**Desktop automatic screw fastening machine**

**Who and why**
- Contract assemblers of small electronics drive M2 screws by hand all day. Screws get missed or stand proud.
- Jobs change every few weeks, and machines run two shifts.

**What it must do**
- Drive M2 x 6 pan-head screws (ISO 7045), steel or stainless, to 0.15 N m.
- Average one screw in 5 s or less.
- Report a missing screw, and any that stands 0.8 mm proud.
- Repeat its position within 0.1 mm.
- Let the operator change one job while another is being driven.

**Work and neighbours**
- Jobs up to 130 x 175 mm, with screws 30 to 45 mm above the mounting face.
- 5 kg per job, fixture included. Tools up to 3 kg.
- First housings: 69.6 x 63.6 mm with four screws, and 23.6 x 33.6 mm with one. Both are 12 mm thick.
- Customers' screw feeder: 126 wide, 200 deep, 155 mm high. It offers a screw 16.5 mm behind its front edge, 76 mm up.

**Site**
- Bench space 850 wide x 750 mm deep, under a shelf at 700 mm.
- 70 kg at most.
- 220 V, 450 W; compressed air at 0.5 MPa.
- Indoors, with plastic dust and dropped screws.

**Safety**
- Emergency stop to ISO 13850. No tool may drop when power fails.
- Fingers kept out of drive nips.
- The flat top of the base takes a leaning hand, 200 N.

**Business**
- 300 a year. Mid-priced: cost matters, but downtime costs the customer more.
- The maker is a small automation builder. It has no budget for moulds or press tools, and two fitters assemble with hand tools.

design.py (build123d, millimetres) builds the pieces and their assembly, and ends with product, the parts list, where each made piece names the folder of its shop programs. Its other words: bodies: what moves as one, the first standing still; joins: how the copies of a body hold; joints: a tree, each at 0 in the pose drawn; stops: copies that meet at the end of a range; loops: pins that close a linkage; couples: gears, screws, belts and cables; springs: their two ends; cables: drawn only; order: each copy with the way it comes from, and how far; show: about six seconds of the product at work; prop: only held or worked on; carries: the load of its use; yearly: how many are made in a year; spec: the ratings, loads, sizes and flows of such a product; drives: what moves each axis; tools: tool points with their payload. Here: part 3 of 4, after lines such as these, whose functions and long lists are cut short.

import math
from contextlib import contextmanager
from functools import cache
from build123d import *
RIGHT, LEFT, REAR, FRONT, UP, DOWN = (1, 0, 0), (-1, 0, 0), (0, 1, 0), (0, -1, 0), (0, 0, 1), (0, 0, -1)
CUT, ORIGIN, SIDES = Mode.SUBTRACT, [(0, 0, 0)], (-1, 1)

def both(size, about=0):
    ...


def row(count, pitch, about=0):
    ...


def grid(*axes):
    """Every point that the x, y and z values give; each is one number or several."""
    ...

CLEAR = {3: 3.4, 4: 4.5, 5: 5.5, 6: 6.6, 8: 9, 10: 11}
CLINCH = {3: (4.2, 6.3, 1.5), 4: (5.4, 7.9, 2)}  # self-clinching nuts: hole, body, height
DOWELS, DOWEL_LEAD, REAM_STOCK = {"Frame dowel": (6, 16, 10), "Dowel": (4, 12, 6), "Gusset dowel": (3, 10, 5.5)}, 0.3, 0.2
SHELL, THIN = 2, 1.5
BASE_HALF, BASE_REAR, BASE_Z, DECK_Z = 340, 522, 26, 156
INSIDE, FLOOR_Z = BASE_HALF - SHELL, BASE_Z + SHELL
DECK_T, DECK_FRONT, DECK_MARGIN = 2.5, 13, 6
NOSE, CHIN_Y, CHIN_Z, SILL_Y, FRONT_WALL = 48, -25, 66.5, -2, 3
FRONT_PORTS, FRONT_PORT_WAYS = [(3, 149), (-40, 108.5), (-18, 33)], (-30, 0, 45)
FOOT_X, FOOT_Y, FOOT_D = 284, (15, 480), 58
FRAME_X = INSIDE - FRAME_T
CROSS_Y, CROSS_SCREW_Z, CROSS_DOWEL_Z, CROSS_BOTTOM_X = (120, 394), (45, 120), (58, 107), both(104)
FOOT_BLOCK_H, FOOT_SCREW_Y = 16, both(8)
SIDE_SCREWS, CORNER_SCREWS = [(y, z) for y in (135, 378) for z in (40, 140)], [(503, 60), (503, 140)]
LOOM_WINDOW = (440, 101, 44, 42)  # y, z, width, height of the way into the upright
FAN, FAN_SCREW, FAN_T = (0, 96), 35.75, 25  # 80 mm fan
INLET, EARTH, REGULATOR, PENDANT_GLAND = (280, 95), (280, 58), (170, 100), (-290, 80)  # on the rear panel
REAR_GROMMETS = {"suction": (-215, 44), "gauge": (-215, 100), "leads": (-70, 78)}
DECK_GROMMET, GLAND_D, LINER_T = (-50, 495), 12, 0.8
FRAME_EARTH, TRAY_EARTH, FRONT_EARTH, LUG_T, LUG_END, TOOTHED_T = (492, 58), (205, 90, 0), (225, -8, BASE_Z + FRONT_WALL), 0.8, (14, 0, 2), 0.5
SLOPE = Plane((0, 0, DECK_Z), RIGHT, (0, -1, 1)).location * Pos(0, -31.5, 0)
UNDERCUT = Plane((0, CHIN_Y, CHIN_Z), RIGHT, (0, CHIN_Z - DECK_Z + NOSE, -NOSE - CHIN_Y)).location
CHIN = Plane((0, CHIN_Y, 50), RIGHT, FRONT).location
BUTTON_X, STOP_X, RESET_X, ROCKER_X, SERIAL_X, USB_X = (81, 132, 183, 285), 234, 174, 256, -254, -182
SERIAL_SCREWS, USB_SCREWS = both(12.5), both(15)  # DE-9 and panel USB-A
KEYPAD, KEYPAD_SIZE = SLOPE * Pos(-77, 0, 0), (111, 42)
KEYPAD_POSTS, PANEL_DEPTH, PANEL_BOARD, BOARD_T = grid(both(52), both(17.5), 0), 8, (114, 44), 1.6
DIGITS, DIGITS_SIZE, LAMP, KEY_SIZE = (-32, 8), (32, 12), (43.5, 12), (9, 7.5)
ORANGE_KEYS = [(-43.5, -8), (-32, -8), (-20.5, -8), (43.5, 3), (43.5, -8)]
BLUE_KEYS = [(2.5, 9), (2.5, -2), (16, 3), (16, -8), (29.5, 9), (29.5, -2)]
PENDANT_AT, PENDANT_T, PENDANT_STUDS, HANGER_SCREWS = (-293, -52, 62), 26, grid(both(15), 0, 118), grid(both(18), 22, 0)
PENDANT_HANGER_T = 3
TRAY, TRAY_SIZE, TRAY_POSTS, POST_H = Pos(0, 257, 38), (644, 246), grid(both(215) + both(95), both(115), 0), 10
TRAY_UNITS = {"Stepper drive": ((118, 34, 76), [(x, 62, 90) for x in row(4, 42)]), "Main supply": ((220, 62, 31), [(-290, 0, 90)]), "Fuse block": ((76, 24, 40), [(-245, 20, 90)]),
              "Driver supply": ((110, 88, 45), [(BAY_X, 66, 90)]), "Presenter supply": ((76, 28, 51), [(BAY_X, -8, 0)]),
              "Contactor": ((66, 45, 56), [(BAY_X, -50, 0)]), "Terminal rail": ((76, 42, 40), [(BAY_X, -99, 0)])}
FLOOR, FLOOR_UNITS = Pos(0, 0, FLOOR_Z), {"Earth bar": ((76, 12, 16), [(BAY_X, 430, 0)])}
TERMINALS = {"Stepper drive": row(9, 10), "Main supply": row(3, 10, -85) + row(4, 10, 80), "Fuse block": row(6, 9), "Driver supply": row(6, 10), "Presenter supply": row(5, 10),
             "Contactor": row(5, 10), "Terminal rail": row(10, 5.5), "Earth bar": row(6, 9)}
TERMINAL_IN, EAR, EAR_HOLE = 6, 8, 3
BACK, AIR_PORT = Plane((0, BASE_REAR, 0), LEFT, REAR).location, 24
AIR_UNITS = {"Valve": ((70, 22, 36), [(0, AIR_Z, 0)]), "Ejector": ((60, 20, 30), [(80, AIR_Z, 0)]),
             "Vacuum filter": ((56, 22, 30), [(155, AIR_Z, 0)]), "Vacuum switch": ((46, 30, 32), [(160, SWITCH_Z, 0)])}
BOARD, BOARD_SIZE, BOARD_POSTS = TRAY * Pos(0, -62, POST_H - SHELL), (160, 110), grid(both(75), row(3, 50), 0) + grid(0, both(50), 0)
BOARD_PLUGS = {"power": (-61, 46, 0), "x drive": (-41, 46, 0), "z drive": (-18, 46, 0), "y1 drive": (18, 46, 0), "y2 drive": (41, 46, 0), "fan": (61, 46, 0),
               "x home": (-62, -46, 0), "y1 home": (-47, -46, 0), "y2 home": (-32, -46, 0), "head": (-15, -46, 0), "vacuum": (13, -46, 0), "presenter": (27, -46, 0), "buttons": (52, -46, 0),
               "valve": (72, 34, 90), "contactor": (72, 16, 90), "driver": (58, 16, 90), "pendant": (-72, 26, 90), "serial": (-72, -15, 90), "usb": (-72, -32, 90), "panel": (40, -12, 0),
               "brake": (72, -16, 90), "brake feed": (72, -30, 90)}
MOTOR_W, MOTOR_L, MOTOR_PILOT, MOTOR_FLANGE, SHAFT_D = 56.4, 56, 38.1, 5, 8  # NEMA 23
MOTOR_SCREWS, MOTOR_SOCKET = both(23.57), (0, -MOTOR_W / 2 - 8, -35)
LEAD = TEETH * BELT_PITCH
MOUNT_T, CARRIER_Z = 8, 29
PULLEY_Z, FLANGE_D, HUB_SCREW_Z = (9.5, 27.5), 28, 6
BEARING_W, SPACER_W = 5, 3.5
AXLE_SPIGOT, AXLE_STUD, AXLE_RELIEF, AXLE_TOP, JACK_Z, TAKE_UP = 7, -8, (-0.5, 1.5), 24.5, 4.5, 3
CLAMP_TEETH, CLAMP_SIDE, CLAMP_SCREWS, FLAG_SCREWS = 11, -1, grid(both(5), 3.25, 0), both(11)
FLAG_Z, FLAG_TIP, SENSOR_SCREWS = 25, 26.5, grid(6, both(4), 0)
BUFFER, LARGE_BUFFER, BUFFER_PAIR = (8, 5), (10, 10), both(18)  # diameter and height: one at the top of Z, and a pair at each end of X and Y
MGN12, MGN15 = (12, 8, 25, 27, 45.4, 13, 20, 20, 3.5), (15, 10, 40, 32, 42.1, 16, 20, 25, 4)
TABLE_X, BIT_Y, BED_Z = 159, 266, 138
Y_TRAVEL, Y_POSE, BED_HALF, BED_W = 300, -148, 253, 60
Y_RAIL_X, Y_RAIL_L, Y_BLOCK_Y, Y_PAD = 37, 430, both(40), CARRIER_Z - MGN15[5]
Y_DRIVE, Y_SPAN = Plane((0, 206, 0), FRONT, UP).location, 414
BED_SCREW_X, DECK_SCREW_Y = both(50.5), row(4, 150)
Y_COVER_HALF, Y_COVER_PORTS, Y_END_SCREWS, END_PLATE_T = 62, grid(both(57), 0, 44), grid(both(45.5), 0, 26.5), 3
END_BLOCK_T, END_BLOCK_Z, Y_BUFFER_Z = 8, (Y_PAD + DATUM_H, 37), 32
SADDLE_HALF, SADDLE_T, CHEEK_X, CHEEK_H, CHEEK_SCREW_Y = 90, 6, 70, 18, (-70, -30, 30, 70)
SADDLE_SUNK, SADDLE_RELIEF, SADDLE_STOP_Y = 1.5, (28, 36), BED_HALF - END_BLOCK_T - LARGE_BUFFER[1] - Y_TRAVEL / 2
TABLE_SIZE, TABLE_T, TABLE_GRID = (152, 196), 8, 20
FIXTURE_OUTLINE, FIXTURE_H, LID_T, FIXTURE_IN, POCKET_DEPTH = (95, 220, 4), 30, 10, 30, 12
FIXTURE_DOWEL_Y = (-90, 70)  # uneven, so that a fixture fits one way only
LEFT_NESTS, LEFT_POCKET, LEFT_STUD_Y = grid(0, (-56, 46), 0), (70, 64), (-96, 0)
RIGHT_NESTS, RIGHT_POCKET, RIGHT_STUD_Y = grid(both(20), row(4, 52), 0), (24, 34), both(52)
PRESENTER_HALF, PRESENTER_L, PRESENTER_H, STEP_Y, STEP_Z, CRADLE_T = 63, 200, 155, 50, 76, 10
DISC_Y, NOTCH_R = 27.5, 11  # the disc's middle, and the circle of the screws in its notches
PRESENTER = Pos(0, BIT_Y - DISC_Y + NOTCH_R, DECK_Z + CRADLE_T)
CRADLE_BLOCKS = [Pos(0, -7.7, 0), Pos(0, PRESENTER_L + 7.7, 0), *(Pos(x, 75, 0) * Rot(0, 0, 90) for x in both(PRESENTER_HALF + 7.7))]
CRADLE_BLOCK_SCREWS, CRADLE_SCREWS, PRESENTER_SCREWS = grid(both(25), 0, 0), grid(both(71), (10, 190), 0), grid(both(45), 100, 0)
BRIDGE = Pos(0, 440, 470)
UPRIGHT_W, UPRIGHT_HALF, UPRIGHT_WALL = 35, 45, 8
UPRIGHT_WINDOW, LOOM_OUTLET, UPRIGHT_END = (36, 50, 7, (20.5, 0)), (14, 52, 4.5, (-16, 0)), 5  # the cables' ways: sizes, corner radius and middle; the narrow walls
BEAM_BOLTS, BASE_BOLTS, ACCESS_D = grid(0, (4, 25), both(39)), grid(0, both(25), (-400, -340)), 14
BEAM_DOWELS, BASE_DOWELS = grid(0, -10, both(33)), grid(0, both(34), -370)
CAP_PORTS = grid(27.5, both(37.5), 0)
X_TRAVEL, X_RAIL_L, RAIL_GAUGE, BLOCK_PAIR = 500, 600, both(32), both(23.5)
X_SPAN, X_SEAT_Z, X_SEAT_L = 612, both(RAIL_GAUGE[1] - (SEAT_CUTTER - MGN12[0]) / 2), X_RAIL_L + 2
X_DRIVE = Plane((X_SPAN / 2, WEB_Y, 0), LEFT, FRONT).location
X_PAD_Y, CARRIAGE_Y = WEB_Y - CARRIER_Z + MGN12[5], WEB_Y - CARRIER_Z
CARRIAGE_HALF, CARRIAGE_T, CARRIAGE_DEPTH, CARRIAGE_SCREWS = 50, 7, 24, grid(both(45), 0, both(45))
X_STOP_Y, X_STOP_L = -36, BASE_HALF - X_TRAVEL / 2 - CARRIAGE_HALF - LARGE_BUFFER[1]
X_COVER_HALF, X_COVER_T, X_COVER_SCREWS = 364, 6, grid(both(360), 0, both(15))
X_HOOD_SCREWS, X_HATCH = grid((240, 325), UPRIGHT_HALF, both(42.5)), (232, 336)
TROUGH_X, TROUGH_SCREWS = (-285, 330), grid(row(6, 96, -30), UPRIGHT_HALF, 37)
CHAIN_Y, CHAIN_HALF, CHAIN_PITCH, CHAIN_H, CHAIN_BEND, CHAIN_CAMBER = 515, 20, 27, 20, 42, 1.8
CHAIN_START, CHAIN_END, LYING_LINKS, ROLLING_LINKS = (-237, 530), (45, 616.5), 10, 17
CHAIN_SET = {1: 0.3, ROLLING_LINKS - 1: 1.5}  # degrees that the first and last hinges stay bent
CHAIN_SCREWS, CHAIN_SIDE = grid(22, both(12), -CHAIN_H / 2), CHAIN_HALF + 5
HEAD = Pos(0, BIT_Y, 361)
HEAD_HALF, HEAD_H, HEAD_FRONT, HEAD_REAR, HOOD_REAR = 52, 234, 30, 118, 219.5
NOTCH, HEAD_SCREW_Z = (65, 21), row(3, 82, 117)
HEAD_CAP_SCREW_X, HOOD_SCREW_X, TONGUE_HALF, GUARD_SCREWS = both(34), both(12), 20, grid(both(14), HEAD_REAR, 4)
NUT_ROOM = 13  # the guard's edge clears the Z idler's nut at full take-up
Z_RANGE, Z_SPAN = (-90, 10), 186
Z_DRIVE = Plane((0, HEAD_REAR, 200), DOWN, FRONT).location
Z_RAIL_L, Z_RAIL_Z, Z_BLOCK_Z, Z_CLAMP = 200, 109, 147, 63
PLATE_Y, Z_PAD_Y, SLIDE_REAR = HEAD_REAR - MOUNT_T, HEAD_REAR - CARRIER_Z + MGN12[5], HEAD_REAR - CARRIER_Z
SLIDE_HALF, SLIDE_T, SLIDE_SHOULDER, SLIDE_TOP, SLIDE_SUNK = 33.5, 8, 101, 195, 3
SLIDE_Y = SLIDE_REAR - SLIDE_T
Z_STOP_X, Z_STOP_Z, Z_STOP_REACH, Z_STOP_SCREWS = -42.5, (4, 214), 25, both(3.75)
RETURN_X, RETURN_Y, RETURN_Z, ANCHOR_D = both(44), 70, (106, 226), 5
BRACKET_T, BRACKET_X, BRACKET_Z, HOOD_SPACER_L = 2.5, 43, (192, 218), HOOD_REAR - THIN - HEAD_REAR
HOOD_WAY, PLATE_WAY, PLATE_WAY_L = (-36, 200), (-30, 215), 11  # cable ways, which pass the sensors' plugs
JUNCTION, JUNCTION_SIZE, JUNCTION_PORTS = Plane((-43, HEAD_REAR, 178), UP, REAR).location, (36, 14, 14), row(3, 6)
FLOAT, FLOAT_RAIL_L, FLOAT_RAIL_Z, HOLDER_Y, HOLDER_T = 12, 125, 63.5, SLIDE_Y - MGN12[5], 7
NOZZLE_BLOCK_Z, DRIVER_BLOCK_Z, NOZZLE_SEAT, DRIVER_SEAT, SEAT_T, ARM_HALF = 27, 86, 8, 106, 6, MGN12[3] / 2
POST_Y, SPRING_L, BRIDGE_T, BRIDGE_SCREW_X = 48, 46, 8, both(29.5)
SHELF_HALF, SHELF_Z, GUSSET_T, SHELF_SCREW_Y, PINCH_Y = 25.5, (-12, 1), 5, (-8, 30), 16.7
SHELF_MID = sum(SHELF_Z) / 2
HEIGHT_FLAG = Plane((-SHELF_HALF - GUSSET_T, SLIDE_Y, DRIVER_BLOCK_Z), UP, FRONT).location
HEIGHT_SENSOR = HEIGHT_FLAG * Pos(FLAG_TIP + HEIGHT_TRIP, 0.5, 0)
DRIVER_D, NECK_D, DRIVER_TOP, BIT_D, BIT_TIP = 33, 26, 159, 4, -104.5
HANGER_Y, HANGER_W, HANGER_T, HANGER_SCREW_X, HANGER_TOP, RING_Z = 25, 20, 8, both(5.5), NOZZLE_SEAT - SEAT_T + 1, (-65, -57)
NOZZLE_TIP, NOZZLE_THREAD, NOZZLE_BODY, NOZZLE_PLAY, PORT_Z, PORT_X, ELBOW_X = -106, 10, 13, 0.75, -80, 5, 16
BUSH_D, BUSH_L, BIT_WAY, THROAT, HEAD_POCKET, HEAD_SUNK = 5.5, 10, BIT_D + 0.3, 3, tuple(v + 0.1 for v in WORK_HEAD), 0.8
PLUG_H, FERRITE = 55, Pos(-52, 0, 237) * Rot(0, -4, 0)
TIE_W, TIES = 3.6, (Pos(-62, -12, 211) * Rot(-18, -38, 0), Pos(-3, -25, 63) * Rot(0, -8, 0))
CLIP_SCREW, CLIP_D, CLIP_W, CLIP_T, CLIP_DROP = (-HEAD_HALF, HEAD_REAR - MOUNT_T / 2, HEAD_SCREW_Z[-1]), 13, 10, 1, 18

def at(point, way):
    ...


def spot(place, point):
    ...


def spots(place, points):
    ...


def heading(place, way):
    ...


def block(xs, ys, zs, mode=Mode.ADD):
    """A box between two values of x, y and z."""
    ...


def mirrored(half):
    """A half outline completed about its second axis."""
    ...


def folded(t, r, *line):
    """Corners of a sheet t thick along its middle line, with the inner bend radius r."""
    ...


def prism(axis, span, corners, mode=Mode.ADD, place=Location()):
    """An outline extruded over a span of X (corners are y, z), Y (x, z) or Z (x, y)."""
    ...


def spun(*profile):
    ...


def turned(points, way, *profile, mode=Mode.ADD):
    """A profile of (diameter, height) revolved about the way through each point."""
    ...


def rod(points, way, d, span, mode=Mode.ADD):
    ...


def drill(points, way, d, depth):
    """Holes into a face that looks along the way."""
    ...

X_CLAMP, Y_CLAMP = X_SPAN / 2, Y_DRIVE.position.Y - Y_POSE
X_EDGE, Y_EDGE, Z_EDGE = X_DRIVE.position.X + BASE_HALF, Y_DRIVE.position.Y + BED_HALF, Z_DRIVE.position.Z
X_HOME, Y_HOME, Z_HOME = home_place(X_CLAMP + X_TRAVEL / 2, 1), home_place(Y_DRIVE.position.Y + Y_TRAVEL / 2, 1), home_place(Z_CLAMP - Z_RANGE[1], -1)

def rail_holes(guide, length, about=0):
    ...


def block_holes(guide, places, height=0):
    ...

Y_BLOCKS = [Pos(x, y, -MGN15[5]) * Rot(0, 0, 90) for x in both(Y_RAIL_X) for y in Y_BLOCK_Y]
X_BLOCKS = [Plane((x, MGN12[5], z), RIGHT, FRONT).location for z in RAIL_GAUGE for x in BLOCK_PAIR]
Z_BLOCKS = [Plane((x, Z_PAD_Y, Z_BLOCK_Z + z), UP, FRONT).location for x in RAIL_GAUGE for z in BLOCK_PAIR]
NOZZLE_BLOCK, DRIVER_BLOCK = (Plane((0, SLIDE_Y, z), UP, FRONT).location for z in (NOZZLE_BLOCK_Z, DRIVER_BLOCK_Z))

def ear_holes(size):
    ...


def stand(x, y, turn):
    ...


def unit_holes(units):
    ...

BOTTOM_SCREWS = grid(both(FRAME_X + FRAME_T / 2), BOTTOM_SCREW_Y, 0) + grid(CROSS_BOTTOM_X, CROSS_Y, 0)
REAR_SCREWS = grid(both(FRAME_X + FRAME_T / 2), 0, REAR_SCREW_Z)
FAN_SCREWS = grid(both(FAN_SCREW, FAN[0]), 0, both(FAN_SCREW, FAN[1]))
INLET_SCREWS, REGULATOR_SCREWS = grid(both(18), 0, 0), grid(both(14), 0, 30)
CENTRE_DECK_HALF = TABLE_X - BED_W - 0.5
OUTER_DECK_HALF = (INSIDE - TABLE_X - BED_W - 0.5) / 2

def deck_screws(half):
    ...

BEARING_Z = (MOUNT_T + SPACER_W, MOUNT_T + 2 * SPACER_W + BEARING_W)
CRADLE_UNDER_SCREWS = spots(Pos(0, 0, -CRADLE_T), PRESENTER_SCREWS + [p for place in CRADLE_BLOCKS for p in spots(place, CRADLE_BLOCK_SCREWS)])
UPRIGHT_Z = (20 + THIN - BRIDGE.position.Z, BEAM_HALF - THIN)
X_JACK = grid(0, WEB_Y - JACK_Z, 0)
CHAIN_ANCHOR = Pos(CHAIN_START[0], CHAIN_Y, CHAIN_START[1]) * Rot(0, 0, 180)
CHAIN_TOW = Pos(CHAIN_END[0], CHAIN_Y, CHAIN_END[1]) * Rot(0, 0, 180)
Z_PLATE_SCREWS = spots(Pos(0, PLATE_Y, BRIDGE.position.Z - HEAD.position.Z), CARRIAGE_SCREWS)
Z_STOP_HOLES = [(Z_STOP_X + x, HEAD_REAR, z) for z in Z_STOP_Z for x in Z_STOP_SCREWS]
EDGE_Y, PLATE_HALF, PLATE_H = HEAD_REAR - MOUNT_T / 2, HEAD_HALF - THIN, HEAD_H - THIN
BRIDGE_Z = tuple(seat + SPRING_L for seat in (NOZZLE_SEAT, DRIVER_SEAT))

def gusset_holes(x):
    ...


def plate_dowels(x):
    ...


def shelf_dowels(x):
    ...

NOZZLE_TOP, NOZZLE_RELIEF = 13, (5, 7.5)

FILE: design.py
def make_head_cap():
    """The cover's halves slide out beneath it; hood, cables and chain stay."""
    with BuildPart() as cap:
        prism("Z", (PLATE_H, HEAD_H), mirrored([(HEAD_HALF, HEAD_FRONT, 10 + THIN), (HEAD_HALF, HEAD_REAR - 0.4), (TONGUE_HALF + 0.4, HEAD_REAR - 0.4), (TONGUE_HALF + 0.4, PLATE_Y - 0.4)]))
        drill(grid(HEAD_CAP_SCREW_X, EDGE_Y, HEAD_H), UP, CLEAR[3], THIN)
    return cap.part


def make_idler_guard():
    """Keeps fingers from the Z belt's lower nip"""
    y, z = HEAD_REAR + THIN / 2, -TAKE_UP - 0.5 - THIN / 2
    with BuildPart() as guard:
        prism("X", both(34), folded(THIN, THIN, (SLIDE_REAR + 1.5, z), (y, z), (y, 7.4)))
        drill(GUARD_SCREWS, FRONT, CLEAR[3], THIN)
        drill(spots(Z_DRIVE, grid(Z_SPAN + TAKE_UP, 0, 0)), FRONT, NUT_ROOM, THIN)
    return guard.part


def make_head_hood():
    """Folded down round the Z motor."""
    x, y, z, hem = HEAD_HALF - THIN / 2, HOOD_REAR - THIN / 2, HEAD_H - THIN / 2, 163
    flat, wing = HEAD_HALF - 3 * THIN, (HEAD_REAR + 2, HOOD_REAR - 3 * THIN)
    with BuildPart() as hood:
        block(both(TONGUE_HALF), (PLATE_Y, HEAD_REAR), (PLATE_H, HEAD_H))
        prism("X", both(flat), folded(THIN, THIN, (HEAD_REAR, z), (y, z), (y, hem + 20)))
        prism("Y", wing, folded(THIN, THIN, (-x, hem), (-x, z), (x, z), (x, hem)))
        drill(grid(HOOD_SCREW_X, EDGE_Y, HEAD_H), UP, CLEAR[3], THIN)
        drill(grid(BRACKET_X, HOOD_REAR, BRACKET_Z), REAR, CLEAR[4], THIN)
        drill(grid(HOOD_WAY[0], HOOD_REAR, HOOD_WAY[1]), REAR, ACCESS_D, THIN)
    return hood.part


def make_chain_bracket():
    t, low = BRACKET_T, BRACKET_Z[0] - 7
    y, shelf = HOOD_REAR + t / 2, CHAIN_END[1] - CHAIN_H / 2 - HEAD.position.Z
    with BuildPart() as bracket:
        prism("X", (13, 34), folded(t, t, (y, 210), (y, shelf - t / 2), (CHAIN_Y - BIT_Y + CHAIN_SIDE, shelf - t / 2)))
        prism("Y", both(t / 2, y), [(-16, 210, 2), (34, low, 2), (50, low, 2), (50, 228, 2), (34, shelf - 9), (10, shelf - 9), (10, shelf + 14, 2), (-16, shelf + 14, 2)])
        drill(grid(BRACKET_X, HOOD_REAR, BRACKET_Z), FRONT, CLEAR[4], t)
        drill(spots(HEAD.inverse() * CHAIN_TOW, CHAIN_SCREWS), UP, CLEAR[3], t)
    return bracket.part


# ---------------------------------------------------------------- standard parts

SCREW_STANDARDS = {"Cap": "ISO4762", "Button": "ISO7380", "Countersunk": "ISO10642", "Set": "ISO4026"}
CAP_HEAD = {3: (5.5, 2.5), 4: (7, 3), 5: (8.5, 4), 6: (10, 5), 8: (13, 6)}


def make_screw(kind, m, length):
    across, key = CAP_HEAD[m]
    head = {"Cap": [(0.9 * across, m), (across, 0.9 * m), (across, 0), (m, 0)], "Button": [(0.8 * m, 0.55 * m), (1.35 * m, 0.42 * m), (1.73 * m, 0.22 * m), (1.9 * m, 0.08 * m), (1.9 * m, 0), (m, 0)],
            "Countersunk": [(2.24 * m, 0), (m, -0.62 * m)], "Set": [(m, 0)]}[kind]
    with BuildPart() as screw:
        turned(ORIGIN, UP, *head, (m, 0.12 * m - length), (0.77 * m, -length))
        with BuildSketch(Plane.XY.offset(head[0][1])):
            RegularPolygon((key - {"Cap": 0, "Set": 1}.get(kind, 0.5)) / 2, 6, major_radius=False)
        extrude(amount=-0.4 * m, mode=CUT)
    return screw.part


def make_nut(m, flats, height):
    with BuildPart() as nut:
        with BuildSketch():
            RegularPolygon(flats / 2, 6, major_radius=False)
            Circle(m / 2, mode=CUT)
        extrude(amount=height)
    return nut.part


def make_lock_nut(m, flats):
    with BuildPart() as nut:
        add(make_nut(m, flats, 0.8 * m))
        turned(ORIGIN, UP, (0.95 * flats, 0.8 * m), (0.8 * flats, m + 1))
        drill(ORIGIN, DOWN, m, m + 1)
    return nut.part


def make_flange_nut():
    with BuildPart() as nut:
        add(make_nut(5, 8, 5))
        turned(ORIGIN, UP, (11.8, 0), (11.8, 1), (7.5, 1.8))
        drill(ORIGIN, DOWN, 5, 5)
    return nut.part


def make_dowel(name):
    d, length, _ = DOWELS[name]
    return spun((0.8 * d, 0), (d, 0.1 * d), (d, length - 0.1 * d), (0.8 * d, length))


def make_clinch_nut(m):
    shank, body, height = CLINCH[m]
    with BuildPart() as nut:
        turned(ORIGIN, UP, (shank, -0.9), (shank, 0), (body, 0), (body, height))
        rod(ORIGIN, UP, m, (-0.9, height), CUT)
    return nut.part


# ---------------------------------------------------------------- places, in the order of assembly

PLACES, BODIES, STEPS = {}, {"frame": []}, [[]]
JOINS, JOINTS, STOPS, COUPLES, DRIVES, SPRINGS, SCREWS = [], [], [], [], [], [], {}
HERE = Location()


def place(piece, where, body="frame"):
    """Enters a copy of the piece and gives its name."""
    PLACES.setdefault(piece, []).append(where)
    BODIES.setdefault(body, []).append(f"{piece}-{len(PLACES[piece])}")
    return BODIES[body][-1]


def step(names, way, travel, last=None):
    """last: a short move from another side that ends the way in."""
    way_in = {"path": [last, tuple(Vector(way) * travel)]} if last else {"from": way, "travel": travel}
    STEPS[-1].append({"put": names, **way_in} if STEPS[-1] else {"put": names})
    return names


def put(piece, where, way=UP, travel=60, body="frame", last=None):
    return step([place(piece, where, body)], way, travel, last)[0]


def put_each(piece, frame, points, way, travel=30, body="frame"):
    """A copy at each point of the frame, with its axis along the way it comes from."""
    return step([place(piece, frame * at(p, way), body) for p in points], heading(frame, way), travel)


def screws(size, frame, points, way, body="frame"):
    """size: "Cap M4x12". Set screws, studs, and all screws of the drives, guides and moving parts go in with medium threadlocker"""
    kind, thread = size.split()
    m, length = map(int, thread[1:].split("x"))
    SCREWS[f"{kind} screw {thread}"] = (kind, m, length)
    return put_each(f"{kind} screw {thread}", frame, points, way, length + 2, body)


def join(how, names, onto):
    JOINS.extend([name, onto, how] for name in names)


def clinch(m, frame, points, way, sheet):
    join("press", put_each(f"Clinch nut M{m}", frame, points, way, 5), sheet)


def dowels(name, frame, points, way, seat, body="frame"):
    """Dowels driven home into the copy named seat, whose face lies at the points."""
    join("press", put_each(name, frame * Pos(Vector(way) * -DOWELS[name][2]), points, way, 30, body), seat)


@contextmanager
def group(name, way, travel, last=None):
    """What is put inside is built aside, and then goes in as one."""
    STEPS.append([])
    yield
    steps = STEPS.pop()
    STEPS[-1].append({"group": name, "steps": steps})
    step([f"@{name}"], way, travel, last)


def joint(name, kind, on, moves, where, axis, **more):
    JOINTS.append({"name": name, "type": kind, "on": on, "moves": moves, "at": where, "axis": axis, **more})


def fit_guide(rail, guide, length, where, blocks, fixed):
    """A rail with its screws; its blocks, each with its body, slide on from the far end."""
    put(rail, where, heading(where, UP), 60, fixed)
    screws(f"Cap M3x{guide[1] + 2}", where, grid(rail_holes(guide, length), 0, guide[1] - 4.5), UP, fixed)
    for along, body in blocks:
        put(f"Guide block {guide[0]}", where * Pos(along, 0, 0), heading(where, RIGHT), length / 2 - along + 25, body)


def fit_drive(axis, frame, span, edge, clamp_at, home, fixed, moving, speed, braked=False):
    """Motor, pulley, idler, belt, home sensor and belt clamp of one axis."""
    out, back, rotor, wheel, kind = heading(frame, UP), heading(frame, DOWN), f"{axis} motor", f"{axis} idler", "Brake motor" if braked else "Stepper"
    with group(rotor, back, 70):
        motor = [place(f"{kind} stator", frame * Rot(0, 0, 90 if axis == "x" else 0), fixed), place(f"{kind} rotor", frame, rotor)]
        step(motor + [place("Motor brake", frame, fixed)] if braked else motor, out, 0)
        pulley = put("Pulley", frame, out, 30, rotor)
        screws("Set M3x5", frame, grid(SHAFT_D / 2 + 4.5, 0, HUB_SCREW_Z), RIGHT, rotor)
        screws("Set M3x5", frame, grid(0, SHAFT_D / 2 + 5, HUB_SCREW_Z), REAR, rotor)
    screws("Cap M4x12", frame, grid(MOTOR_SCREWS, MOTOR_SCREWS, -MOTOR_FLANGE), DOWN, fixed)
    far, top = frame * Pos(span, 0, 0), BEARING_Z[1] + BEARING_W
    with group(wheel, out, 50):
        idler = put("Idler", far, out, 0, wheel)
        for z, way in zip(BEARING_Z, (back, out)):
            rings = step([place("Bearing outer ring", far * Pos(0, 0, z), wheel), place("Bearing inner ring", far * Pos(0, 0, z), fixed)], way, 15)
            join("press", rings[:1], idler)
            if way == back:
                put("Idler spacer", far * Pos(0, 0, z + BEARING_W), out, 15, fixed)
        put("Idler axle", far, back, 25, fixed)
        put("Idler washer", far * Pos(0, 0, top), out, 10, fixed)
        screws("Button M4x8", far, grid(0, 0, top + 1), UP, fixed)
    put("Slot sensor", frame * home, out, 40, fixed)
    screws("Button M3x8", frame * home * Pos(0, 0, 2), SENSOR_SCREWS, UP, fixed)
    belt = place(f"{axis[0].upper()} belt", frame, fixed)
    STEPS[-1].append({"put": [belt], "in_place": "wound"})
    # The jack screw draws each run of the belt to 60 N; then the nut locks the axle
    screws(f"Cap M3x{5 * round((edge - span + 5) / 5)}", frame, grid(edge, 0, JACK_Z), RIGHT, fixed)
    put_each("Flange nut M5", far, ORIGIN, DOWN, 10, fixed)
    grip = frame * Pos(clamp_at, 0, 0)
    with group(f"{axis} clamp", out, 40):
        clamp = put("Belt clamp", grip, out, 0, moving)
        put("Flag", grip * Pos(-home.position.X, 0, 0) * home, heading(frame, FRONT), 10, moving)
        screws("Button M3x5", grip, grid(FLAG_SCREWS, CLAMP_SIDE - 1, FLAG_Z), FRONT, moving)
    for name, where in ((rotor, frame), (wheel, far)):
        joint(name, "hinge", fixed, name, spot(where, (0, 0, 0)), out)
    COUPLES.append({"follows": rotor, "drive": axis, "ratio": 360 / LEAD, "between": [pulley, clamp], "belt": belt})
    COUPLES.append({"follows": wheel, "drive": rotor, "between": [idler, pulley], "belt": belt})
    DRIVES.append({"joint": axis, "by": motor, "rated": round(800 * math.tau / LEAD), "peak": round(1200 * math.tau / LEAD), "speed": speed, "brake": braked})  # 0.8 N m running, 1.2 holding


def fit_frame():
    put("Cross plate", Pos(0, CROSS_Y[0], 0))
    for side, piece in ((-1, "Left frame side"), (1, "Right frame side")):
        put(piece, Pos(side * FRAME_X, 0, 0), (side, 0, 0))
        if side < 0:
            put("Cross plate", Pos(0, CROSS_Y[1], 0), RIGHT)
        for k, y in enumerate(CROSS_Y, 1):
            dowels("Frame dowel", HERE, grid(side * FRAME_X, y, CROSS_DOWEL_Z), (side, 0, 0), f"Cross plate-{k}")
        screws("Cap M6x20", HERE, grid(side * (INSIDE - 6.5), CROSS_Y, CROSS_SCREW_Z), (side, 0, 0))
        for y in FOOT_Y:
            seat = Pos(side * FOOT_X, y, FLOOR_Z) * Rot(0, 0, 90 - 90 * side)
            put("Foot block", seat, (-side, 0, 0))
            screws("Cap M6x20", seat, grid(INSIDE - 6.5 - FOOT_X, FOOT_SCREW_Y, FOOT_BLOCK_H / 2), RIGHT)
    with group("bottom", DOWN, 30):
        bottom = put("Bottom panel", Pos(0, 0, BASE_Z))
        join("press", step([place("Standoff M3x10", Pos(x, y, BASE_Z)) for x, y, _ in spots(TRAY, TRAY_POSTS)], DOWN, 12), bottom)
        clinch(3, Pos(0, 0, BASE_Z), unit_holes(FLOOR_UNITS), DOWN, bottom)
    screws("Button M4x10", Pos(0, 0, BASE_Z), BOTTOM_SCREWS, DOWN)
    for k, point in enumerate(grid(both(FOOT_X), FOOT_Y, 0)):
        with group(f"foot {k + 1}", DOWN, 30):
            put("Foot", Pos(point))
            put("Nut M10", Pos(point) * Pos(0, 0, BASE_Z - 8.4), UP, 40)


LUGS = {}


def fit_earth(name, face, wall=0):
    """One earth wire over a toothed washer: on a screw into bare metal, or on a stud of its own through a painted wall."""
    if wall:
        screws("Button M4x16", face, grid(0, 0, -wall), DOWN)
    put_each("Toothed washer", face, ORIGIN, UP, 15)
    seat = face * Pos(0, 0, TOOTHED_T)
    if wall:
        put_each("Nut M4", seat, ORIGIN, UP, 15)
        seat = seat * Pos(0, 0, 3.2)
    put("Earth lug", seat, heading(face, UP), 15)
    if wall:
        put_each("Lock nut M4", seat, grid(0, 0, LUG_T), UP, 15)
    else:
        screws("Button M4x8", seat, grid(0, 0, LUG_T), UP)
    LUGS[name] = seat


def fit_units(frame, units):
    for unit, (_, places) in units.items():
        step([place(unit, frame * stand(*where)) for where in places], heading(frame, UP), 130)
    screws("Button M3x6", frame * Pos(0, 0, SHELL), unit_holes(units), UP)


def fit_electrics():
    with group("electrics", UP, 130):
        tray = put("Tray", TRAY)
        join("press", step([place("Standoff M3x10", BOARD * Pos(x, y, -POST_H)) for x, y, _ in BOARD_POSTS], DOWN, 12), tray)
        for m, points in ((3, unit_holes(TRAY_UNITS)), (4, [TRAY_EARTH])):
            clinch(m, TRAY * Pos(0, 0, -SHELL), points, DOWN, tray)
        fit_earth("tray", TRAY * Plane(TRAY_EARTH, REAR, UP).location)
        put("Motion board", BOARD)
        screws("Button M3x6", BOARD * Pos(0, 0, BOARD_T), BOARD_POSTS, UP)
        fit_units(TRAY, TRAY_UNITS)
    screws("Button M3x6", TRAY, TRAY_POSTS, UP)
    fit_units(FLOOR, FLOOR_UNITS)
    fit_earth("frame", Plane((FRAME_X, *FRAME_EARTH), FRONT, LEFT).location)

def fit_y_unit(axis, bed):
    table = f"{axis} table"
    saddle_at = bed * Pos(0, Y_POSE, CARRIER_Z)
    with group(f"{axis} unit", UP, 90):
        put("Y bed", bed)
        for x in both(Y_RAIL_X):
            fit_guide("Y rail", MGN15, Y_RAIL_L, bed * Pos(x, 0, Y_PAD) * Rot(0, 0, 90), [(Y_POSE + y, table) for y in Y_BLOCK_Y], "frame")
        fit_drive(axis, bed * Y_DRIVE, Y_SPAN, Y_EDGE, Y_CLAMP, Y_HOME, "frame", table, 500)
        saddle = put("Saddle", saddle_at, body=table)
        screws("Cap M3x8", saddle_at, block_holes(MGN15, Y_BLOCKS, SADDLE_T - SADDLE_SUNK), UP, table)
        screws("Cap M4x16", saddle_at * Pos(0, 0, SADDLE_T) * Rot(0, 0, -90), CLAMP_SCREWS, UP, table)
        for side in SIDES:
            end = bed * Rot(0, 0, 90 + 90 * side) * Pos(0, -BED_HALF, 0)
            with group(f"{axis} {'front' if side < 0 else 'rear'} stop", UP, 40):
                put("Y end block", end)
                buffers = put_each("Large buffer", end, grid(BUFFER_PAIR, END_BLOCK_T, Y_BUFFER_Z), REAR)
                STOPS.append({"joint": axis, "at": side * Y_TRAVEL / 2 - Y_POSE, "between": [saddle, buffers[0]]})
            screws("Cap M4x35", end, grid(both(Y_RAIL_X), END_BLOCK_T / 2, END_BLOCK_Z[1]), UP)
    joint(axis, "slide", "frame", table, spot(saddle_at, (0, 0, 0)), REAR, range=both(Y_TRAVEL / 2, -Y_POSE))
    for k, y in enumerate(CROSS_Y, 1):
        dowels("Frame dowel", bed, grid(0, y - BIT_Y, 0), UP, f"Cross plate-{k}")
        screws("Cap M5x20", bed, grid(BED_SCREW_X, y - BIT_Y, MOUNT_T), UP)
    for in_front in STEPS[-1][-4:-2]:
        in_front["aside"] = {name: (0, 120, 0) for name in BODIES[table]}  # the saddle is run back off the front dowel and screws


def fit_shell():
    rear = Pos(0, BASE_REAR, 0)
    on_rear = lambda point: rear * Pos(point[0], 0, point[1])
    with group("rear", REAR, 60):
        panel = put("Rear panel", rear)
        clinch(4, on_rear(REGULATOR) * Pos(0, -SHELL, 0), REGULATOR_SCREWS, FRONT, panel)
        clinch(3, BACK * Pos(0, 0, -SHELL), unit_holes(AIR_UNITS), DOWN, panel)
        put("Fan", on_rear(FAN) * Pos(0, -SHELL, 0) * Rot(90, 0, 0), FRONT)
        screws("Cap M4x35", rear, FAN_SCREWS, REAR)
        put_each("Lock nut M4", rear * Pos(0, -SHELL - FAN_T, 0), FAN_SCREWS, FRONT)
        put("Mains inlet", on_rear(INLET), REAR)
        screws("Button M3x10", on_rear(INLET) * Pos(0, 3, 0), INLET_SCREWS, REAR)
        put_each("Lock nut M3", on_rear(INLET) * Pos(0, -SHELL, 0), INLET_SCREWS, FRONT)
        put("Regulator", on_rear(REGULATOR), REAR)
        screws("Button M4x6", on_rear(REGULATOR) * Pos(0, SHELL, 0), REGULATOR_SCREWS, REAR)
        fit_units(BACK, AIR_UNITS)
        fit_earth("rear", on_rear(EARTH) * Plane((0, -SHELL, 0), RIGHT, FRONT).location, SHELL)
        join("snap", put_each("Panel grommet", rear, [(x, 0, z) for x, z in REAR_GROMMETS.values()], REAR), panel)
        put_each("Gland", on_rear(PENDANT_GLAND), ORIGIN, REAR)
        put_each("Gland nut", on_rear(PENDANT_GLAND), grid(0, -SHELL, 0), FRONT)
    screws("Button M4x10", rear, REAR_SCREWS, REAR)
    normal, board_at = heading(SLOPE, UP), KEYPAD * Pos(0, 0, -PANEL_DEPTH - BOARD_T)
    with group("front", FRONT, 80):
        front = put("Front profile", HERE)
        join("press", step([place("Standoff M3x8", KEYPAD * at(p, DOWN)) for p in KEYPAD_POSTS], normal, 10), front)
        fit_earth("front", Plane(FRONT_EARTH, REAR, UP).location, FRONT_WALL)
        with group("keypad", heading(SLOPE, DOWN), 12):
            board = put("Panel board", board_at)
            for piece, points in (("Digit display", [DIGITS]), ("Orange key", ORANGE_KEYS), ("Blue key", BLUE_KEYS), ("Lamp", [LAMP])):
                join("solder", put_each(piece, board_at * Pos(0, 0, BOARD_T), points, UP), board)
        screws("Button M3x6", board_at, KEYPAD_POSTS, DOWN)
        join("glue", [put("Keypad overlay", KEYPAD, normal)], front)
        for face, xs in ((SLOPE, BUTTON_X), (CHIN, RESET_X)):
            put_each("Push button", face, grid(xs, 0, 0), UP, 45)
            put_each("Button nut", face, grid(xs, 0, -FRONT_WALL), DOWN, 40)
        with group("stop", normal, 45):
            step([place(piece, SLOPE * Pos(STOP_X, 0, 0)) for piece in ("Stop switch", "Stop mushroom")], normal, 0)
        put_each("Stop nut", SLOPE, grid(STOP_X, 0, -FRONT_WALL), DOWN, 40)
        join("snap", step([place(piece, CHIN * Pos(ROCKER_X, 0, 0)) for piece in ("Rocker case", "Rocker")], FRONT, 30)[:1], front)
        step([place(piece, CHIN * Pos(SERIAL_X, 0, -FRONT_WALL)) for piece in ("Serial shell", "Serial insert")], REAR, 20)
        put_each("Jack post", CHIN * Pos(SERIAL_X, 0, 0), grid(SERIAL_SCREWS, 0, 0), UP, 10)
        put("USB socket", CHIN * Pos(USB_X, 0, -FRONT_WALL), REAR, 20)
        screws("Cap M3x8", CHIN * Pos(USB_X, 0, 0), grid(USB_SCREWS, 0, 0), UP)
        put("Pendant hanger", Pos(PENDANT_AT[0], 0, 0), FRONT)
        screws("Button M4x12", UNDERCUT * Pos(PENDANT_AT[0], 0, PENDANT_HANGER_T), HANGER_SCREWS, UP)
        put_each("Lock nut M4", UNDERCUT * Pos(PENDANT_AT[0], 0, -FRONT_WALL), HANGER_SCREWS, DOWN, 10)
    for side in SIDES:
        outward = (side, 0, 0)
        step([place(piece, Pos(side * (BASE_HALF - SHELL / 2), 0, 0)) for piece in ("Side cover", "Corner cover")], outward, 60)
        screws("Button M4x10", HERE, [(side * BASE_HALF, *p) for p in FRONT_PORTS], outward)
        bonded = [(side * BASE_HALF, *p) for p in SIDE_SCREWS + CORNER_SCREWS]
        put_each("Toothed washer", HERE, bonded, outward)
        screws("Button M4x10", Pos(side * TOOTHED_T, 0, 0), bonded, outward)
    join("glue", [put("Base liner", Plane((1 - FRAME_X, *LOOM_WINDOW[:2]), REAR, LEFT).location, LEFT, 30)], "Left frame side-1")
    for piece, half, x in (*(("Outer deck", OUTER_DECK_HALF, x) for x in both(INSIDE - OUTER_DECK_HALF)), ("Centre deck", CENTRE_DECK_HALF, 0)):
        if x:
            put(piece, Pos(x, BIT_Y, DECK_Z), REAR, 520)
        else:
            with group("centre deck", REAR, 520):
                deck = put(piece, Pos(x, BIT_Y, DECK_Z))
                clinch(4, PRESENTER * Pos(0, 0, -CRADLE_T - DECK_T), CRADLE_SCREWS, DOWN, deck)
        screws("Countersunk M3x8", Pos(x, BIT_Y, DECK_Z), [p for p in deck_screws(half) if p[1] > 0], UP)
        screws("Countersunk M3x8", Pos(x, BIT_Y, DECK_Z), [p for p in deck_screws(half) if p[1] < 0], UP)
        STEPS[-1][-1]["aside"] = {name: (0, 280, 0) for name in BODIES["y1 table"] + BODIES["y2 table"]}
    join("snap", put_each("Deck grommet", HERE, [(*DECK_GROMMET, DECK_Z)], UP), deck)


def fit_table(axis, bed, hand, side, nests, stud_y):
    table = f"{axis} table"
    put("Y cover", bed)
    for turn in (0, 180):
        end = bed * Rot(0, 0, turn) * Pos(0, -BED_HALF, 0)
        put("Y end plate", end, heading(end, FRONT))
        screws("Button M4x10", end * Pos(0, -END_PLATE_T, 0), Y_END_SCREWS, FRONT)
        screws("Button M3x10", end * Pos(0, -END_PLATE_T, 0), Y_COVER_PORTS, FRONT)
    cheeks = bed * Pos(0, Y_POSE, CARRIER_Z + SADDLE_T)
    put_each("Table cheek", cheeks, grid(both(CHEEK_X), 0, 0), UP, 30, table)
    top = cheeks * Pos(0, 0, CHEEK_H + TABLE_T)
    plate = put("Table", top * Pos(0, 0, -TABLE_T), body=table)
    screws("Countersunk M4x30", top, grid(both(CHEEK_X), CHEEK_SCREW_Y, -0.5), UP, table)
    seat = top * Pos(-side * FIXTURE_IN, 0, 0)
    dowels("Dowel", seat, grid(0, FIXTURE_DOWEL_Y, 0), UP, plate, table)
    put(f"{hand} fixture", seat, body=table)
    screws("Cap M4x25", seat, grid(both(FIXTURE_IN), 0, FIXTURE_H - 12), UP, table)
    rim = seat * Pos(0, 0, FIXTURE_H)
    put_each("Clamp stud", rim, grid(0, stud_y, 25), UP, 15, table)
    put_each(f"{hand} workpiece", rim, nests, UP, 30, table)
    put(f"{hand} lid", rim, body=table)
    if side > 0:
        put("Clamp strip", rim * Pos(0, 0, LID_T), body=table)
    put_each("Clamp nut", rim, grid(0, stud_y, LID_T + (side > 0)), UP, 20, table)


def fit_presenter():
    face = PRESENTER * Plane((0, STEP_Y, 0), RIGHT, FRONT).location
    parts = {**{part: [PRESENTER] for part in ("frame", "skin", "lid", "escapement", "rail", "brush")},
             "disc": [PRESENTER * Pos(0, DISC_Y, STEP_Z)], "drum": [PRESENTER * at((0, PRESENTER_L - 3, 95), FRONT)], "motor": [PRESENTER * Pos(0, 105, 0)],
             "sensor": [PRESENTER * Pos(x, 16, STEP_Z) for x in both(26.5)], "switch": [PRESENTER * Pos(42, 150, PRESENTER_H)],
             "panel": [face * Pos(32, 123.5, 0)], "display": [face * Pos(35, 131, 0.5)], "key": [face * Pos(x, 113.5, 0.5) for x in row(3, 8, 37.5)],
             "adjuster": [face * Pos(28, 96, 0)], "trimmer": [PRESENTER * at((x, 0, 26.5), FRONT) for x in row(3, 28)]}
    with group("presenter", UP, 30):
        put("Cradle plate", PRESENTER)
        step([place("Cradle block", PRESENTER * where) for where in CRADLE_BLOCKS], UP, 30)
        step([place(f"Presenter {part}", where) for part, places in parts.items() for where in places], UP, 40)
        screws("Cap M4x12", PRESENTER * Pos(0, 0, 5), CRADLE_UNDER_SCREWS, DOWN)
    put_each("Washer M4", PRESENTER, CRADLE_SCREWS, UP)
    screws("Button M4x16", PRESENTER * Pos(0, 0, 0.8), CRADLE_SCREWS, UP)


def fit_upright(side, piece):
    inner, outward = BRIDGE * Pos(side * BASE_HALF, 0, 0), (side, 0, 0)
    dowels("Frame dowel", inner, BASE_DOWELS, outward, f"{piece.split()[0]} frame side-1")
    with group(piece.lower(), outward, 60):
        upright = put(piece, inner)
        for z, way in ((UPRIGHT_Z[0] - THIN, DOWN), (UPRIGHT_Z[1], UP)):
            end = inner * Pos(0, 0, z) * Rot(0, 0, 90 - 90 * side)
            put("Upright cap", end, way)
            screws("Button M3x8", end * Pos(0, 0, THIN * (way == UP)), CAP_PORTS, way)
        if side < 0:
            x, z = LOOM_OUTLET[3]
            join("glue", [put("Upright liner", inner * Plane((0, *UPRIGHT_WINDOW[3]), REAR, LEFT).location, RIGHT, 15),
                          put("Loom liner", inner * Plane((x, UPRIGHT_HALF + 1, z), RIGHT, FRONT).location, REAR, 15)], upright)
    screws("Cap M8x20", inner * Pos(side * UPRIGHT_WALL, 0, 0), BASE_BOLTS, outward)
    return upright


def fit_bridge():
    carriage_at = BRIDGE * Pos(0, CARRIAGE_Y, 0)
    uprights = {-1: fit_upright(-1, "Left upright")}
    with group("beam", UP, 120, last=(10, 0, 0)):
        beam = put("Beam", BRIDGE)
        for z in RAIL_GAUGE:
            fit_guide("X rail", MGN12, X_RAIL_L, BRIDGE * Plane((0, X_PAD_Y, z), RIGHT, FRONT).location, [(x, "carriage") for x in BLOCK_PAIR], "frame")
        fit_drive("x", BRIDGE * X_DRIVE, X_SPAN, X_EDGE, X_CLAMP, X_HOME, "frame", "carriage", 500)
        carriage = put("X carriage", carriage_at, FRONT, 30, "carriage")
        screws("Cap M3x10", carriage_at, block_holes(MGN12, X_BLOCKS, CARRIAGE_T), FRONT, "carriage")
        screws("Cap M4x16", BRIDGE * X_DRIVE * Pos(X_CLAMP, 0, CARRIER_Z + CARRIAGE_T), CLAMP_SCREWS, UP, "carriage")
        put("Motor cover", BRIDGE * Pos(0, UPRIGHT_HALF, 0), REAR)
        screws("Button M3x5", BRIDGE * Pos(0, THIN, 0), X_HOOD_SCREWS, REAR)
        join("snap", put_each("Hole plug", BRIDGE, grid(-X_SPAN / 2, UPRIGHT_HALF, 0), REAR), beam)
        put("Chain trough", BRIDGE, REAR)
        screws("Button M3x6", BRIDGE * Pos(0, SHELL, 0), TROUGH_SCREWS, REAR)
        for side in SIDES:
            dowels("Frame dowel", BRIDGE * Pos(side * BASE_HALF, 0, 0), BEAM_DOWELS, (side, 0, 0), beam)
    uprights[1] = fit_upright(1, "Right upright")
    joint("x", "slide", "frame", "carriage", spot(carriage_at, (0, 0, 0)), RIGHT, range=both(X_TRAVEL / 2))
    for side, upright in uprights.items():
        inner, outward, inward = BRIDGE * Pos(side * BASE_HALF, 0, 0), (side, 0, 0), (-side, 0, 0)
        screws("Cap M8x25", inner * Pos(side * UPRIGHT_WALL, 0, 0), BEAM_BOLTS, outward)
        join("snap", put_each("Hole plug", inner * Pos(side * UPRIGHT_W, 0, 0), BEAM_BOLTS + BASE_BOLTS + X_JACK * (side < 0), outward), upright)
        put_each("Stop spacer", inner, grid(0, X_STOP_Y, BUFFER_PAIR), inward)
        buffers = put_each("Large buffer", inner, grid(-side * X_STOP_L, X_STOP_Y, BUFFER_PAIR), inward)
        STOPS.append({"joint": "x", "at": side * X_TRAVEL / 2, "between": [carriage, buffers[0]]})
    put("Beam cover", BRIDGE * Pos(0, -UPRIGHT_HALF, 0), FRONT)
    screws("Button M3x10", BRIDGE * Pos(0, -UPRIGHT_HALF - X_COVER_T, 0), X_COVER_SCREWS, FRONT)


def fit_float(body, seat, bridge_z):
    """The bridge, post, spring and bolt that let a holder ride up."""
    bridge_at, foot = HEAD * Pos(0, SLIDE_Y, bridge_z), HEAD * Pos(0, POST_Y, seat)
    with group(f"{body} spring", FRONT, 60, last=(0, 0, 4)):
        bridge = put("Spring bridge", bridge_at, body="slide")
        spring = put(f"{body.capitalize()} spring", foot, DOWN, 10, "slide")
        post = put("Spring post", foot, DOWN, 60, body)
    screws("Cap M3x12", bridge_at, grid(BRIDGE_SCREW_X, -6, BRIDGE_T / 2), FRONT, "slide")
    washer = put("Washer M4", foot * Pos(0, 0, SPRING_L + BRIDGE_T), UP, 10, body)
    screws("Cap M4x60", foot, grid(0, 0, SPRING_L + BRIDGE_T + 0.8), UP, body)
    joint(f"{body} float", "slide", "slide", body, spot(foot, (0, 0, 0)), UP, range=(0, FLOAT))
    STOPS.extend({"joint": f"{body} float", "at": end, "between": [stop, bridge]} for end, stop in ((0, washer), (FLOAT, post)))
    SPRINGS.append({"copy": spring, "from": [body, spot(foot, (0, 0, 0))], "to": ["slide", spot(foot, (0, 0, SPRING_L))]})


def fit_z_axis():
    put("Z plate", HEAD, FRONT, 60, "carriage")
    screws("Cap M4x12", HEAD * Pos(0, 4.2, 0), Z_PLATE_SCREWS, FRONT, "carriage")
    for x in RAIL_GAUGE:
        fit_guide("Z rail", MGN12, Z_RAIL_L, HEAD * Plane((x, Z_PAD_Y, Z_RAIL_Z), UP, FRONT).location, [(Z_BLOCK_Z - Z_RAIL_Z + z, "slide") for z in BLOCK_PAIR], "carriage")
    fit_drive("z", HEAD * Z_DRIVE, Z_SPAN, Z_EDGE, Z_CLAMP, Z_HOME, "carriage", "slide", 300, braked=True)  # without power its 1.3 N m hold 113 N at the belt
    put("Sensor junction", HEAD * JUNCTION, LEFT, 30, "carriage")
    screws("Button M3x8", HEAD * JUNCTION * Pos(0, 0, SHELL), ear_holes(JUNCTION_SIZE), UP, "carriage")
    low, high = (HEAD * Pos(Z_STOP_X, PLATE_Y, z) for z in Z_STOP_Z)
    with group("lower stop", FRONT, 40):
        stop_screw = screws("Cap M4x40", HEAD, grid(Z_STOP_X, PLATE_Y - Z_STOP_REACH, SLIDE_SHOULDER + Z_RANGE[0] - 40), DOWN, "carriage")
        put("Nut M4", low * at((0, -Z_STOP_REACH, -4), DOWN), UP, 20, "carriage")
        put("Z stop block", low, UP, 20, "carriage")
    put("Z stop block", high, FRONT, 40, "carriage")
    screws("Cap M4x16", HEAD, Z_STOP_HOLES, REAR, "carriage")
    buffer = put_each("Buffer", high, grid(0, -Z_STOP_REACH, -4), DOWN, 10, "carriage")
    with group("slide", FRONT, 40):
        slide = put("Z slide", HEAD, body="slide")
        fit_guide("Float rail", MGN12, FLOAT_RAIL_L, HEAD * Plane((0, SLIDE_Y, FLOAT_RAIL_Z), DOWN, FRONT).location, [(FLOAT_RAIL_Z - DRIVER_BLOCK_Z, "driver"), (FLOAT_RAIL_Z - NOZZLE_BLOCK_Z, "nozzle")], "slide")
    screws("Cap M3x8", HEAD, block_holes(MGN12, Z_BLOCKS, SLIDE_T - SLIDE_SUNK), FRONT, "slide")
    screws("Cap M4x16", HEAD * Z_DRIVE * Pos(Z_CLAMP, 0, CARRIER_Z + SLIDE_T), CLAMP_SCREWS, UP, "slide")
    joint("z", "slide", "carriage", "slide", spot(HEAD, (0, SLIDE_REAR, Z_BLOCK_Z)), UP, range=Z_RANGE, after=x_pose(X_TRAVEL / 2))  # the full stroke lies beside presenter and tables
    STOPS.extend({"joint": "z", "at": end, "between": [slide, stop]} for end, stop in zip(Z_RANGE, stop_screw + buffer))
    put("Slot sensor", HEAD * HEIGHT_SENSOR, FRONT, 20, "slide")
    screws("Button M3x8", HEAD * HEIGHT_SENSOR * Pos(0, 0, 2), SENSOR_SCREWS, UP, "slide")


def fit_tool():
    ring = HEAD * Pos(0, 0, RING_Z[0])
    with group("nozzle", FRONT, 60):
        put("Nozzle arm", HEAD, body="nozzle")
        put("Nozzle hanger", HEAD * Pos(0, HANGER_Y, RING_Z[1]), DOWN, 20, "nozzle")
        screws("Cap M4x12", HEAD, grid(HANGER_SCREW_X, HANGER_Y, NOZZLE_SEAT), UP, "nozzle")
        put("Nozzle holder", ring, DOWN, 20, "nozzle")
        screws("Countersunk M4x16", ring, grid(HANGER_SCREW_X, HANGER_Y, 0), DOWN, "nozzle")
        nozzle = put("Nozzle", ring, DOWN, 20, "nozzle")
        join("press", put_each("Nozzle bush", ring, grid(0, 0, NOZZLE_TOP - BUSH_L), UP, 15, "nozzle"), nozzle)
        put("Nozzle nut", HEAD * Pos(0, 0, RING_Z[1]), UP, 10, "nozzle")
        for turn in (180, 0):
            port = HEAD * Rot(0, 0, turn) * Pos(PORT_X, 0, PORT_Z)
            step([place(f"Elbow {part}", port, "nozzle") for part in ("stem", "body", "collar")], heading(port, RIGHT), 10)
    screws("Cap M3x10", HEAD, block_holes(MGN12, [NOZZLE_BLOCK], HOLDER_T), FRONT, "nozzle")
    fit_float("nozzle", NOZZLE_SEAT, BRIDGE_Z[0])
    plate = put("Driver plate", HEAD, FRONT, 60, "driver", last=(0, 0, 4))
    screws("Cap M3x10", HEAD, block_holes(MGN12, [DRIVER_BLOCK], HOLDER_T), FRONT, "driver")
    fit_float("driver", DRIVER_SEAT, BRIDGE_Z[1])
    with group("screwdriver", FRONT, 80, last=(0, 0, 54)):
        clamp = put("Driver clamp", HEAD, body="driver")
        unit = step([place("Driver nose", HEAD, "driver"), place("Driver spindle", HEAD, "spindle"), place("Driver body", HEAD, "driver"), place("Driver plug", HEAD * Pos(0, 0, DRIVER_TOP), "driver")], UP, 110)
        screws("Cap M4x30", HEAD, grid(SHELF_HALF - 7.5, PINCH_Y, SHELF_MID), RIGHT, "driver")
        join("clamp", unit[:1], clamp)
    for side, piece in ((-1, "Left gusset"), (1, "Right gusset")):
        outer = side * (SHELF_HALF + GUSSET_T)
        put(piece, HEAD * Pos(side * SHELF_HALF, 0, 0), (side, 0, 0), 30, "driver")
        for points, seat in ((plate_dowels, plate), (shelf_dowels, clamp)):
            dowels("Gusset dowel", HEAD, points(side * SHELF_HALF), (side, 0, 0), seat, "driver")
        screws("Countersunk M3x10", HEAD, grid(outer, SHELF_SCREW_Y, SHELF_MID), (side, 0, 0), "driver")
        if side < 0:
            put("Flag", HEAD * HEIGHT_FLAG * Pos(0, 0.5, 0), FRONT, 30, "driver")
        screws("Cap M3x12", HEAD, gusset_holes(outer - (side < 0)), (side, 0, 0), "driver")
    joint("spindle", "hinge", "driver", "spindle", spot(HEAD, (0, 0, 0)), DOWN)
    # What motor and gear give, and the speed without load. The collar sets the clutch below that: to 0.15 N m for the M2 screws
    DRIVES.append({"joint": "spindle", "by": unit[:2], "rated": 0.3, "peak": 0.59, "speed": 6000})
    put_each("Short spring anchor", HEAD, grid(RETURN_X, SLIDE_Y, RETURN_Z[0]), FRONT, 10, "slide")
    put_each("Long spring anchor", HEAD, grid(RETURN_X, PLATE_Y, RETURN_Z[1]), FRONT, 10, "carriage")
    for x in RETURN_X:
        low, high = (spot(HEAD, (x, RETURN_Y, z + way * ANCHOR_D / 2)) for z, way in zip(RETURN_Z, (1, -1)))
        SPRINGS.append({"copy": put("Return spring", Pos(low), (math.copysign(1, x), 0, 0), 20, "carriage"), "from": ["slide", low], "to": ["carriage", high]})


def chain_headings(x):
    """The angle of each rolling link with the carriage at x: a flat run, a half turn and a slightly cambered run."""
    run, rise = CHAIN_END[0] + x - CHAIN_START[0] - LYING_LINKS * CHAIN_PITCH, CHAIN_END[1] - CHAIN_START[1]
    flat, arc = 160 + x / 2, 145
    for _ in range(40):
        swept = lambda s: 0 if s < flat else (s - flat) ** 2 / 2 / arc if s < flat + arc else s - flat - arc / 2
        angles = [(180 + CHAIN_CAMBER) * (swept(CHAIN_PITCH * (k + 1)) - swept(CHAIN_PITCH * k)) / CHAIN_PITCH + sum(CHAIN_SET[n] for n in CHAIN_SET if n <= k) for k in range(ROLLING_LINKS)]
        flat += (run - CHAIN_PITCH * sum(math.cos(math.radians(a)) for a in angles)) / 2
        arc += (rise - CHAIN_PITCH * sum(math.sin(math.radians(a)) for a in angles)) * math.pi / 2
    return angles


def chain_bends(x):
    angles = chain_headings(x)
    return [b - a for a, b in zip([0, *angles], angles)]


def x_pose(x):
    """The carriage at x, with the chain rolled to suit."""
    bends, rest = chain_bends(x), chain_bends(0)
    return {"x": x} | {f"chain {k}": bends[k] - rest[k] for k in range(1, ROLLING_LINKS)}


CHAIN = []


def fit_chain():
    where, body = Pos(CHAIN_START[0], CHAIN_Y, CHAIN_START[1]), "frame"
    parts = [place("Chain anchor", CHAIN_ANCHOR)]
    for k, bend in enumerate([0] * LYING_LINKS + chain_bends(0), -LYING_LINKS):
        where = where * Rot(0, -bend, 0)
        if k > 0:
            joint(f"chain {k}", "hinge", body, f"link {k}", spot(where, (0, 0, 0)), FRONT, range=(round(-bend, 2), round(CHAIN_BEND - bend, 2)), limp=True)
            body = f"link {k}"
        parts.append(place("Chain link", where, body))
        CHAIN.append((body, where * Pos(CHAIN_PITCH / 2, 0, 0)))
        where = where * Pos(CHAIN_PITCH, 0, 0)
    STEPS[-1].extend({"put": [part], "in_place": "opened"} for part in [*parts, place("Chain tow end", CHAIN_TOW, "carriage")])
    for end, sheet, body in ((CHAIN_ANCHOR, SHELL, "frame"), (CHAIN_TOW, BRACKET_T, "carriage")):
        screws("Countersunk M3x10", end * Pos(0, 0, 2.5), CHAIN_SCREWS, UP, body)
        put_each("Lock nut M3", end * Pos(0, 0, -sheet), CHAIN_SCREWS, DOWN, 8, body)


def fit_covers():
    put("Idler guard", HEAD, DOWN, 15, "carriage")
    screws("Button M3x8", HEAD * Pos(0, THIN, 0), GUARD_SCREWS, REAR, "carriage")
    for side, piece in ((-1, "Left head cover"), (1, "Right head cover")):
        put(piece, HEAD, (side, 0, 0), 60, "carriage")
        screws("Button M3x8", HEAD, [p for p in grid(side * HEAD_HALF, EDGE_Y, HEAD_SCREW_Z) if p != CLIP_SCREW], (side, 0, 0), "carriage")
    put("Loom clip", HEAD * Pos(CLIP_SCREW), LEFT, 20, "carriage")
    screws("Button M3x10", HEAD * Pos(-2 * CLIP_T, 0, 0), [CLIP_SCREW], LEFT, "carriage")
    put_each("Hood spacer", HEAD, grid(BRACKET_X, HEAD_REAR, BRACKET_Z), REAR, 8, "carriage")
    hood = put("Head hood", HEAD, UP, 80, "carriage")
    join("snap", put_each("Hood grommet", HEAD, [(HOOD_WAY[0], HOOD_REAR, HOOD_WAY[1])], REAR, 10, "carriage"), hood)
    put("Head cap", HEAD, UP, 20, "carriage")
    screws("Button M3x8", HEAD, grid(HEAD_CAP_SCREW_X + HOOD_SCREW_X, EDGE_Y, HEAD_H), UP, "carriage")
    put("Chain bracket", HEAD, REAR, 40, "carriage")
    screws("Button M4x10", HEAD, grid(BRACKET_X, HOOD_REAR + BRACKET_T, BRACKET_Z), REAR, "carriage")
    fit_chain()
    put("Ferrite", HEAD * FERRITE, FRONT, 30, "driver")
    STEPS[-1].append({"put": [place("Cable tie", HEAD * tie, "slide") for tie in TIES], "in_place": "tied"})
    parts = [place(f"Pendant {part}", Pos(PENDANT_AT)) for part in ("shell", "bezel", "screen", "foil", "number keys", "jog keys")]
    join("rests", step([*parts, place("Pendant plug", Pos(PENDANT_AT) * Pos(0, -PENDANT_T / 2, 0))], UP, 30)[:1], "Pendant hanger-1")


BEDS = {"y1": Pos(-TABLE_X, BIT_Y, BED_Z), "y2": Pos(TABLE_X, BIT_Y, BED_Z)}
fit_frame()
fit_electrics()
fit_y_unit("y1", BEDS["y1"])
fit_y_unit("y2", BEDS["y2"])
fit_shell()
fit_table("y1", BEDS["y1"], "Left", -1, LEFT_NESTS, LEFT_STUD_Y)
fit_table("y2", BEDS["y2"], "Right", 1, RIGHT_NESTS, RIGHT_STUD_Y)
fit_presenter()
fit_bridge()
fit_z_axis()
fit_tool()
fit_covers()


# ---------------------------------------------------------------- cables and tubes, inside

# The terminal rail's ways are bridged: 1 to 3 live, 4 to 6 neutral, 7 to 10 earth
CABLES, CABLE_BEND = [], 3.6
GREY, DARK, TUBE, EARTH_WIRE = "#9a9ca6 plastic", "black rubber", "#dfe3ee plastic", "#8cb820 plastic"
DUCT_X, DUCT_Z, OVER_Z, BUNDLE_Z = -361, 92, 144, 548
HOOD_X, HOOD_Z = HOOD_WAY[0], HEAD.position.Z + HOOD_WAY[1]


def run(d, body, *corners, bend=CABLE_BEND):
    """The way of a cable along straight lines, with its corners rounded to so many diameters."""
    points = [Vector(c) for c in corners]
    ways = [(b - a).normalized() for a, b in zip(points, points[1:])]
    through = [(points[0], ways[0])]
    for point, a, b in zip(points[1:], ways, ways[1:]):
        lead = bend * d * math.tan(math.radians(a.get_angle(b)) / 2)
        through += [(point - a * lead, a), (point + b * lead, b)]
    through.append((points[-1], ways[-1]))
    return [[body, tuple(p), tuple(way)] for k, (p, way) in enumerate(through) if k == 0 or (p - through[k - 1][0]).length > 0.5]


def cable(d, finish, *corners, then=(), body="frame"):
    CABLES.append({"d": d, "finish": finish, "through": [*run(d, body, *corners), *then]})


def plug(name, z, along=0):
    """A plug of the motion board, and the corner over it."""
    u, v, turn = BOARD_PLUGS[name]
    x, y, top = spot(BOARD * Pos(u, v, 0) * Rot(0, 0, turn), (along, 0, BOARD_T))
    return [(x, y, top), (x, y, z)]

def terminal(unit, k, z, copy=0, side=1):
    """A terminal of a unit on the tray or the floor, and the corner over it."""
    frame, units = (TRAY, TRAY_UNITS) if unit in TRAY_UNITS else (FLOOR, FLOOR_UNITS)
    (_, width, height), places = units[unit]
    x, y, top = spot(frame * stand(*places[copy]), (TERMINALS[unit][k], side * (width / 2 - TERMINAL_IN), height))
    return [(x, y, top), (x, y, z)]


def lug(name, straight):
    """The barrel of an earth lug, and the corner behind it."""
    return [spot(LUGS[name] * Pos(reach, 0, 0), LUG_END) for reach in (0, straight)]


def link(d, finish, start, end, *between):
    cable(d, finish, *start, *between, *reversed(end))


def behind(face, x, depth, y):
    """The back of a control, and the corner where its lead reaches y."""
    back, way = Vector(spot(face, (x, 0, -depth))), Vector(heading(face, DOWN))
    return [tuple(back), tuple(back + way * ((y - back.Y) / way.Y))]
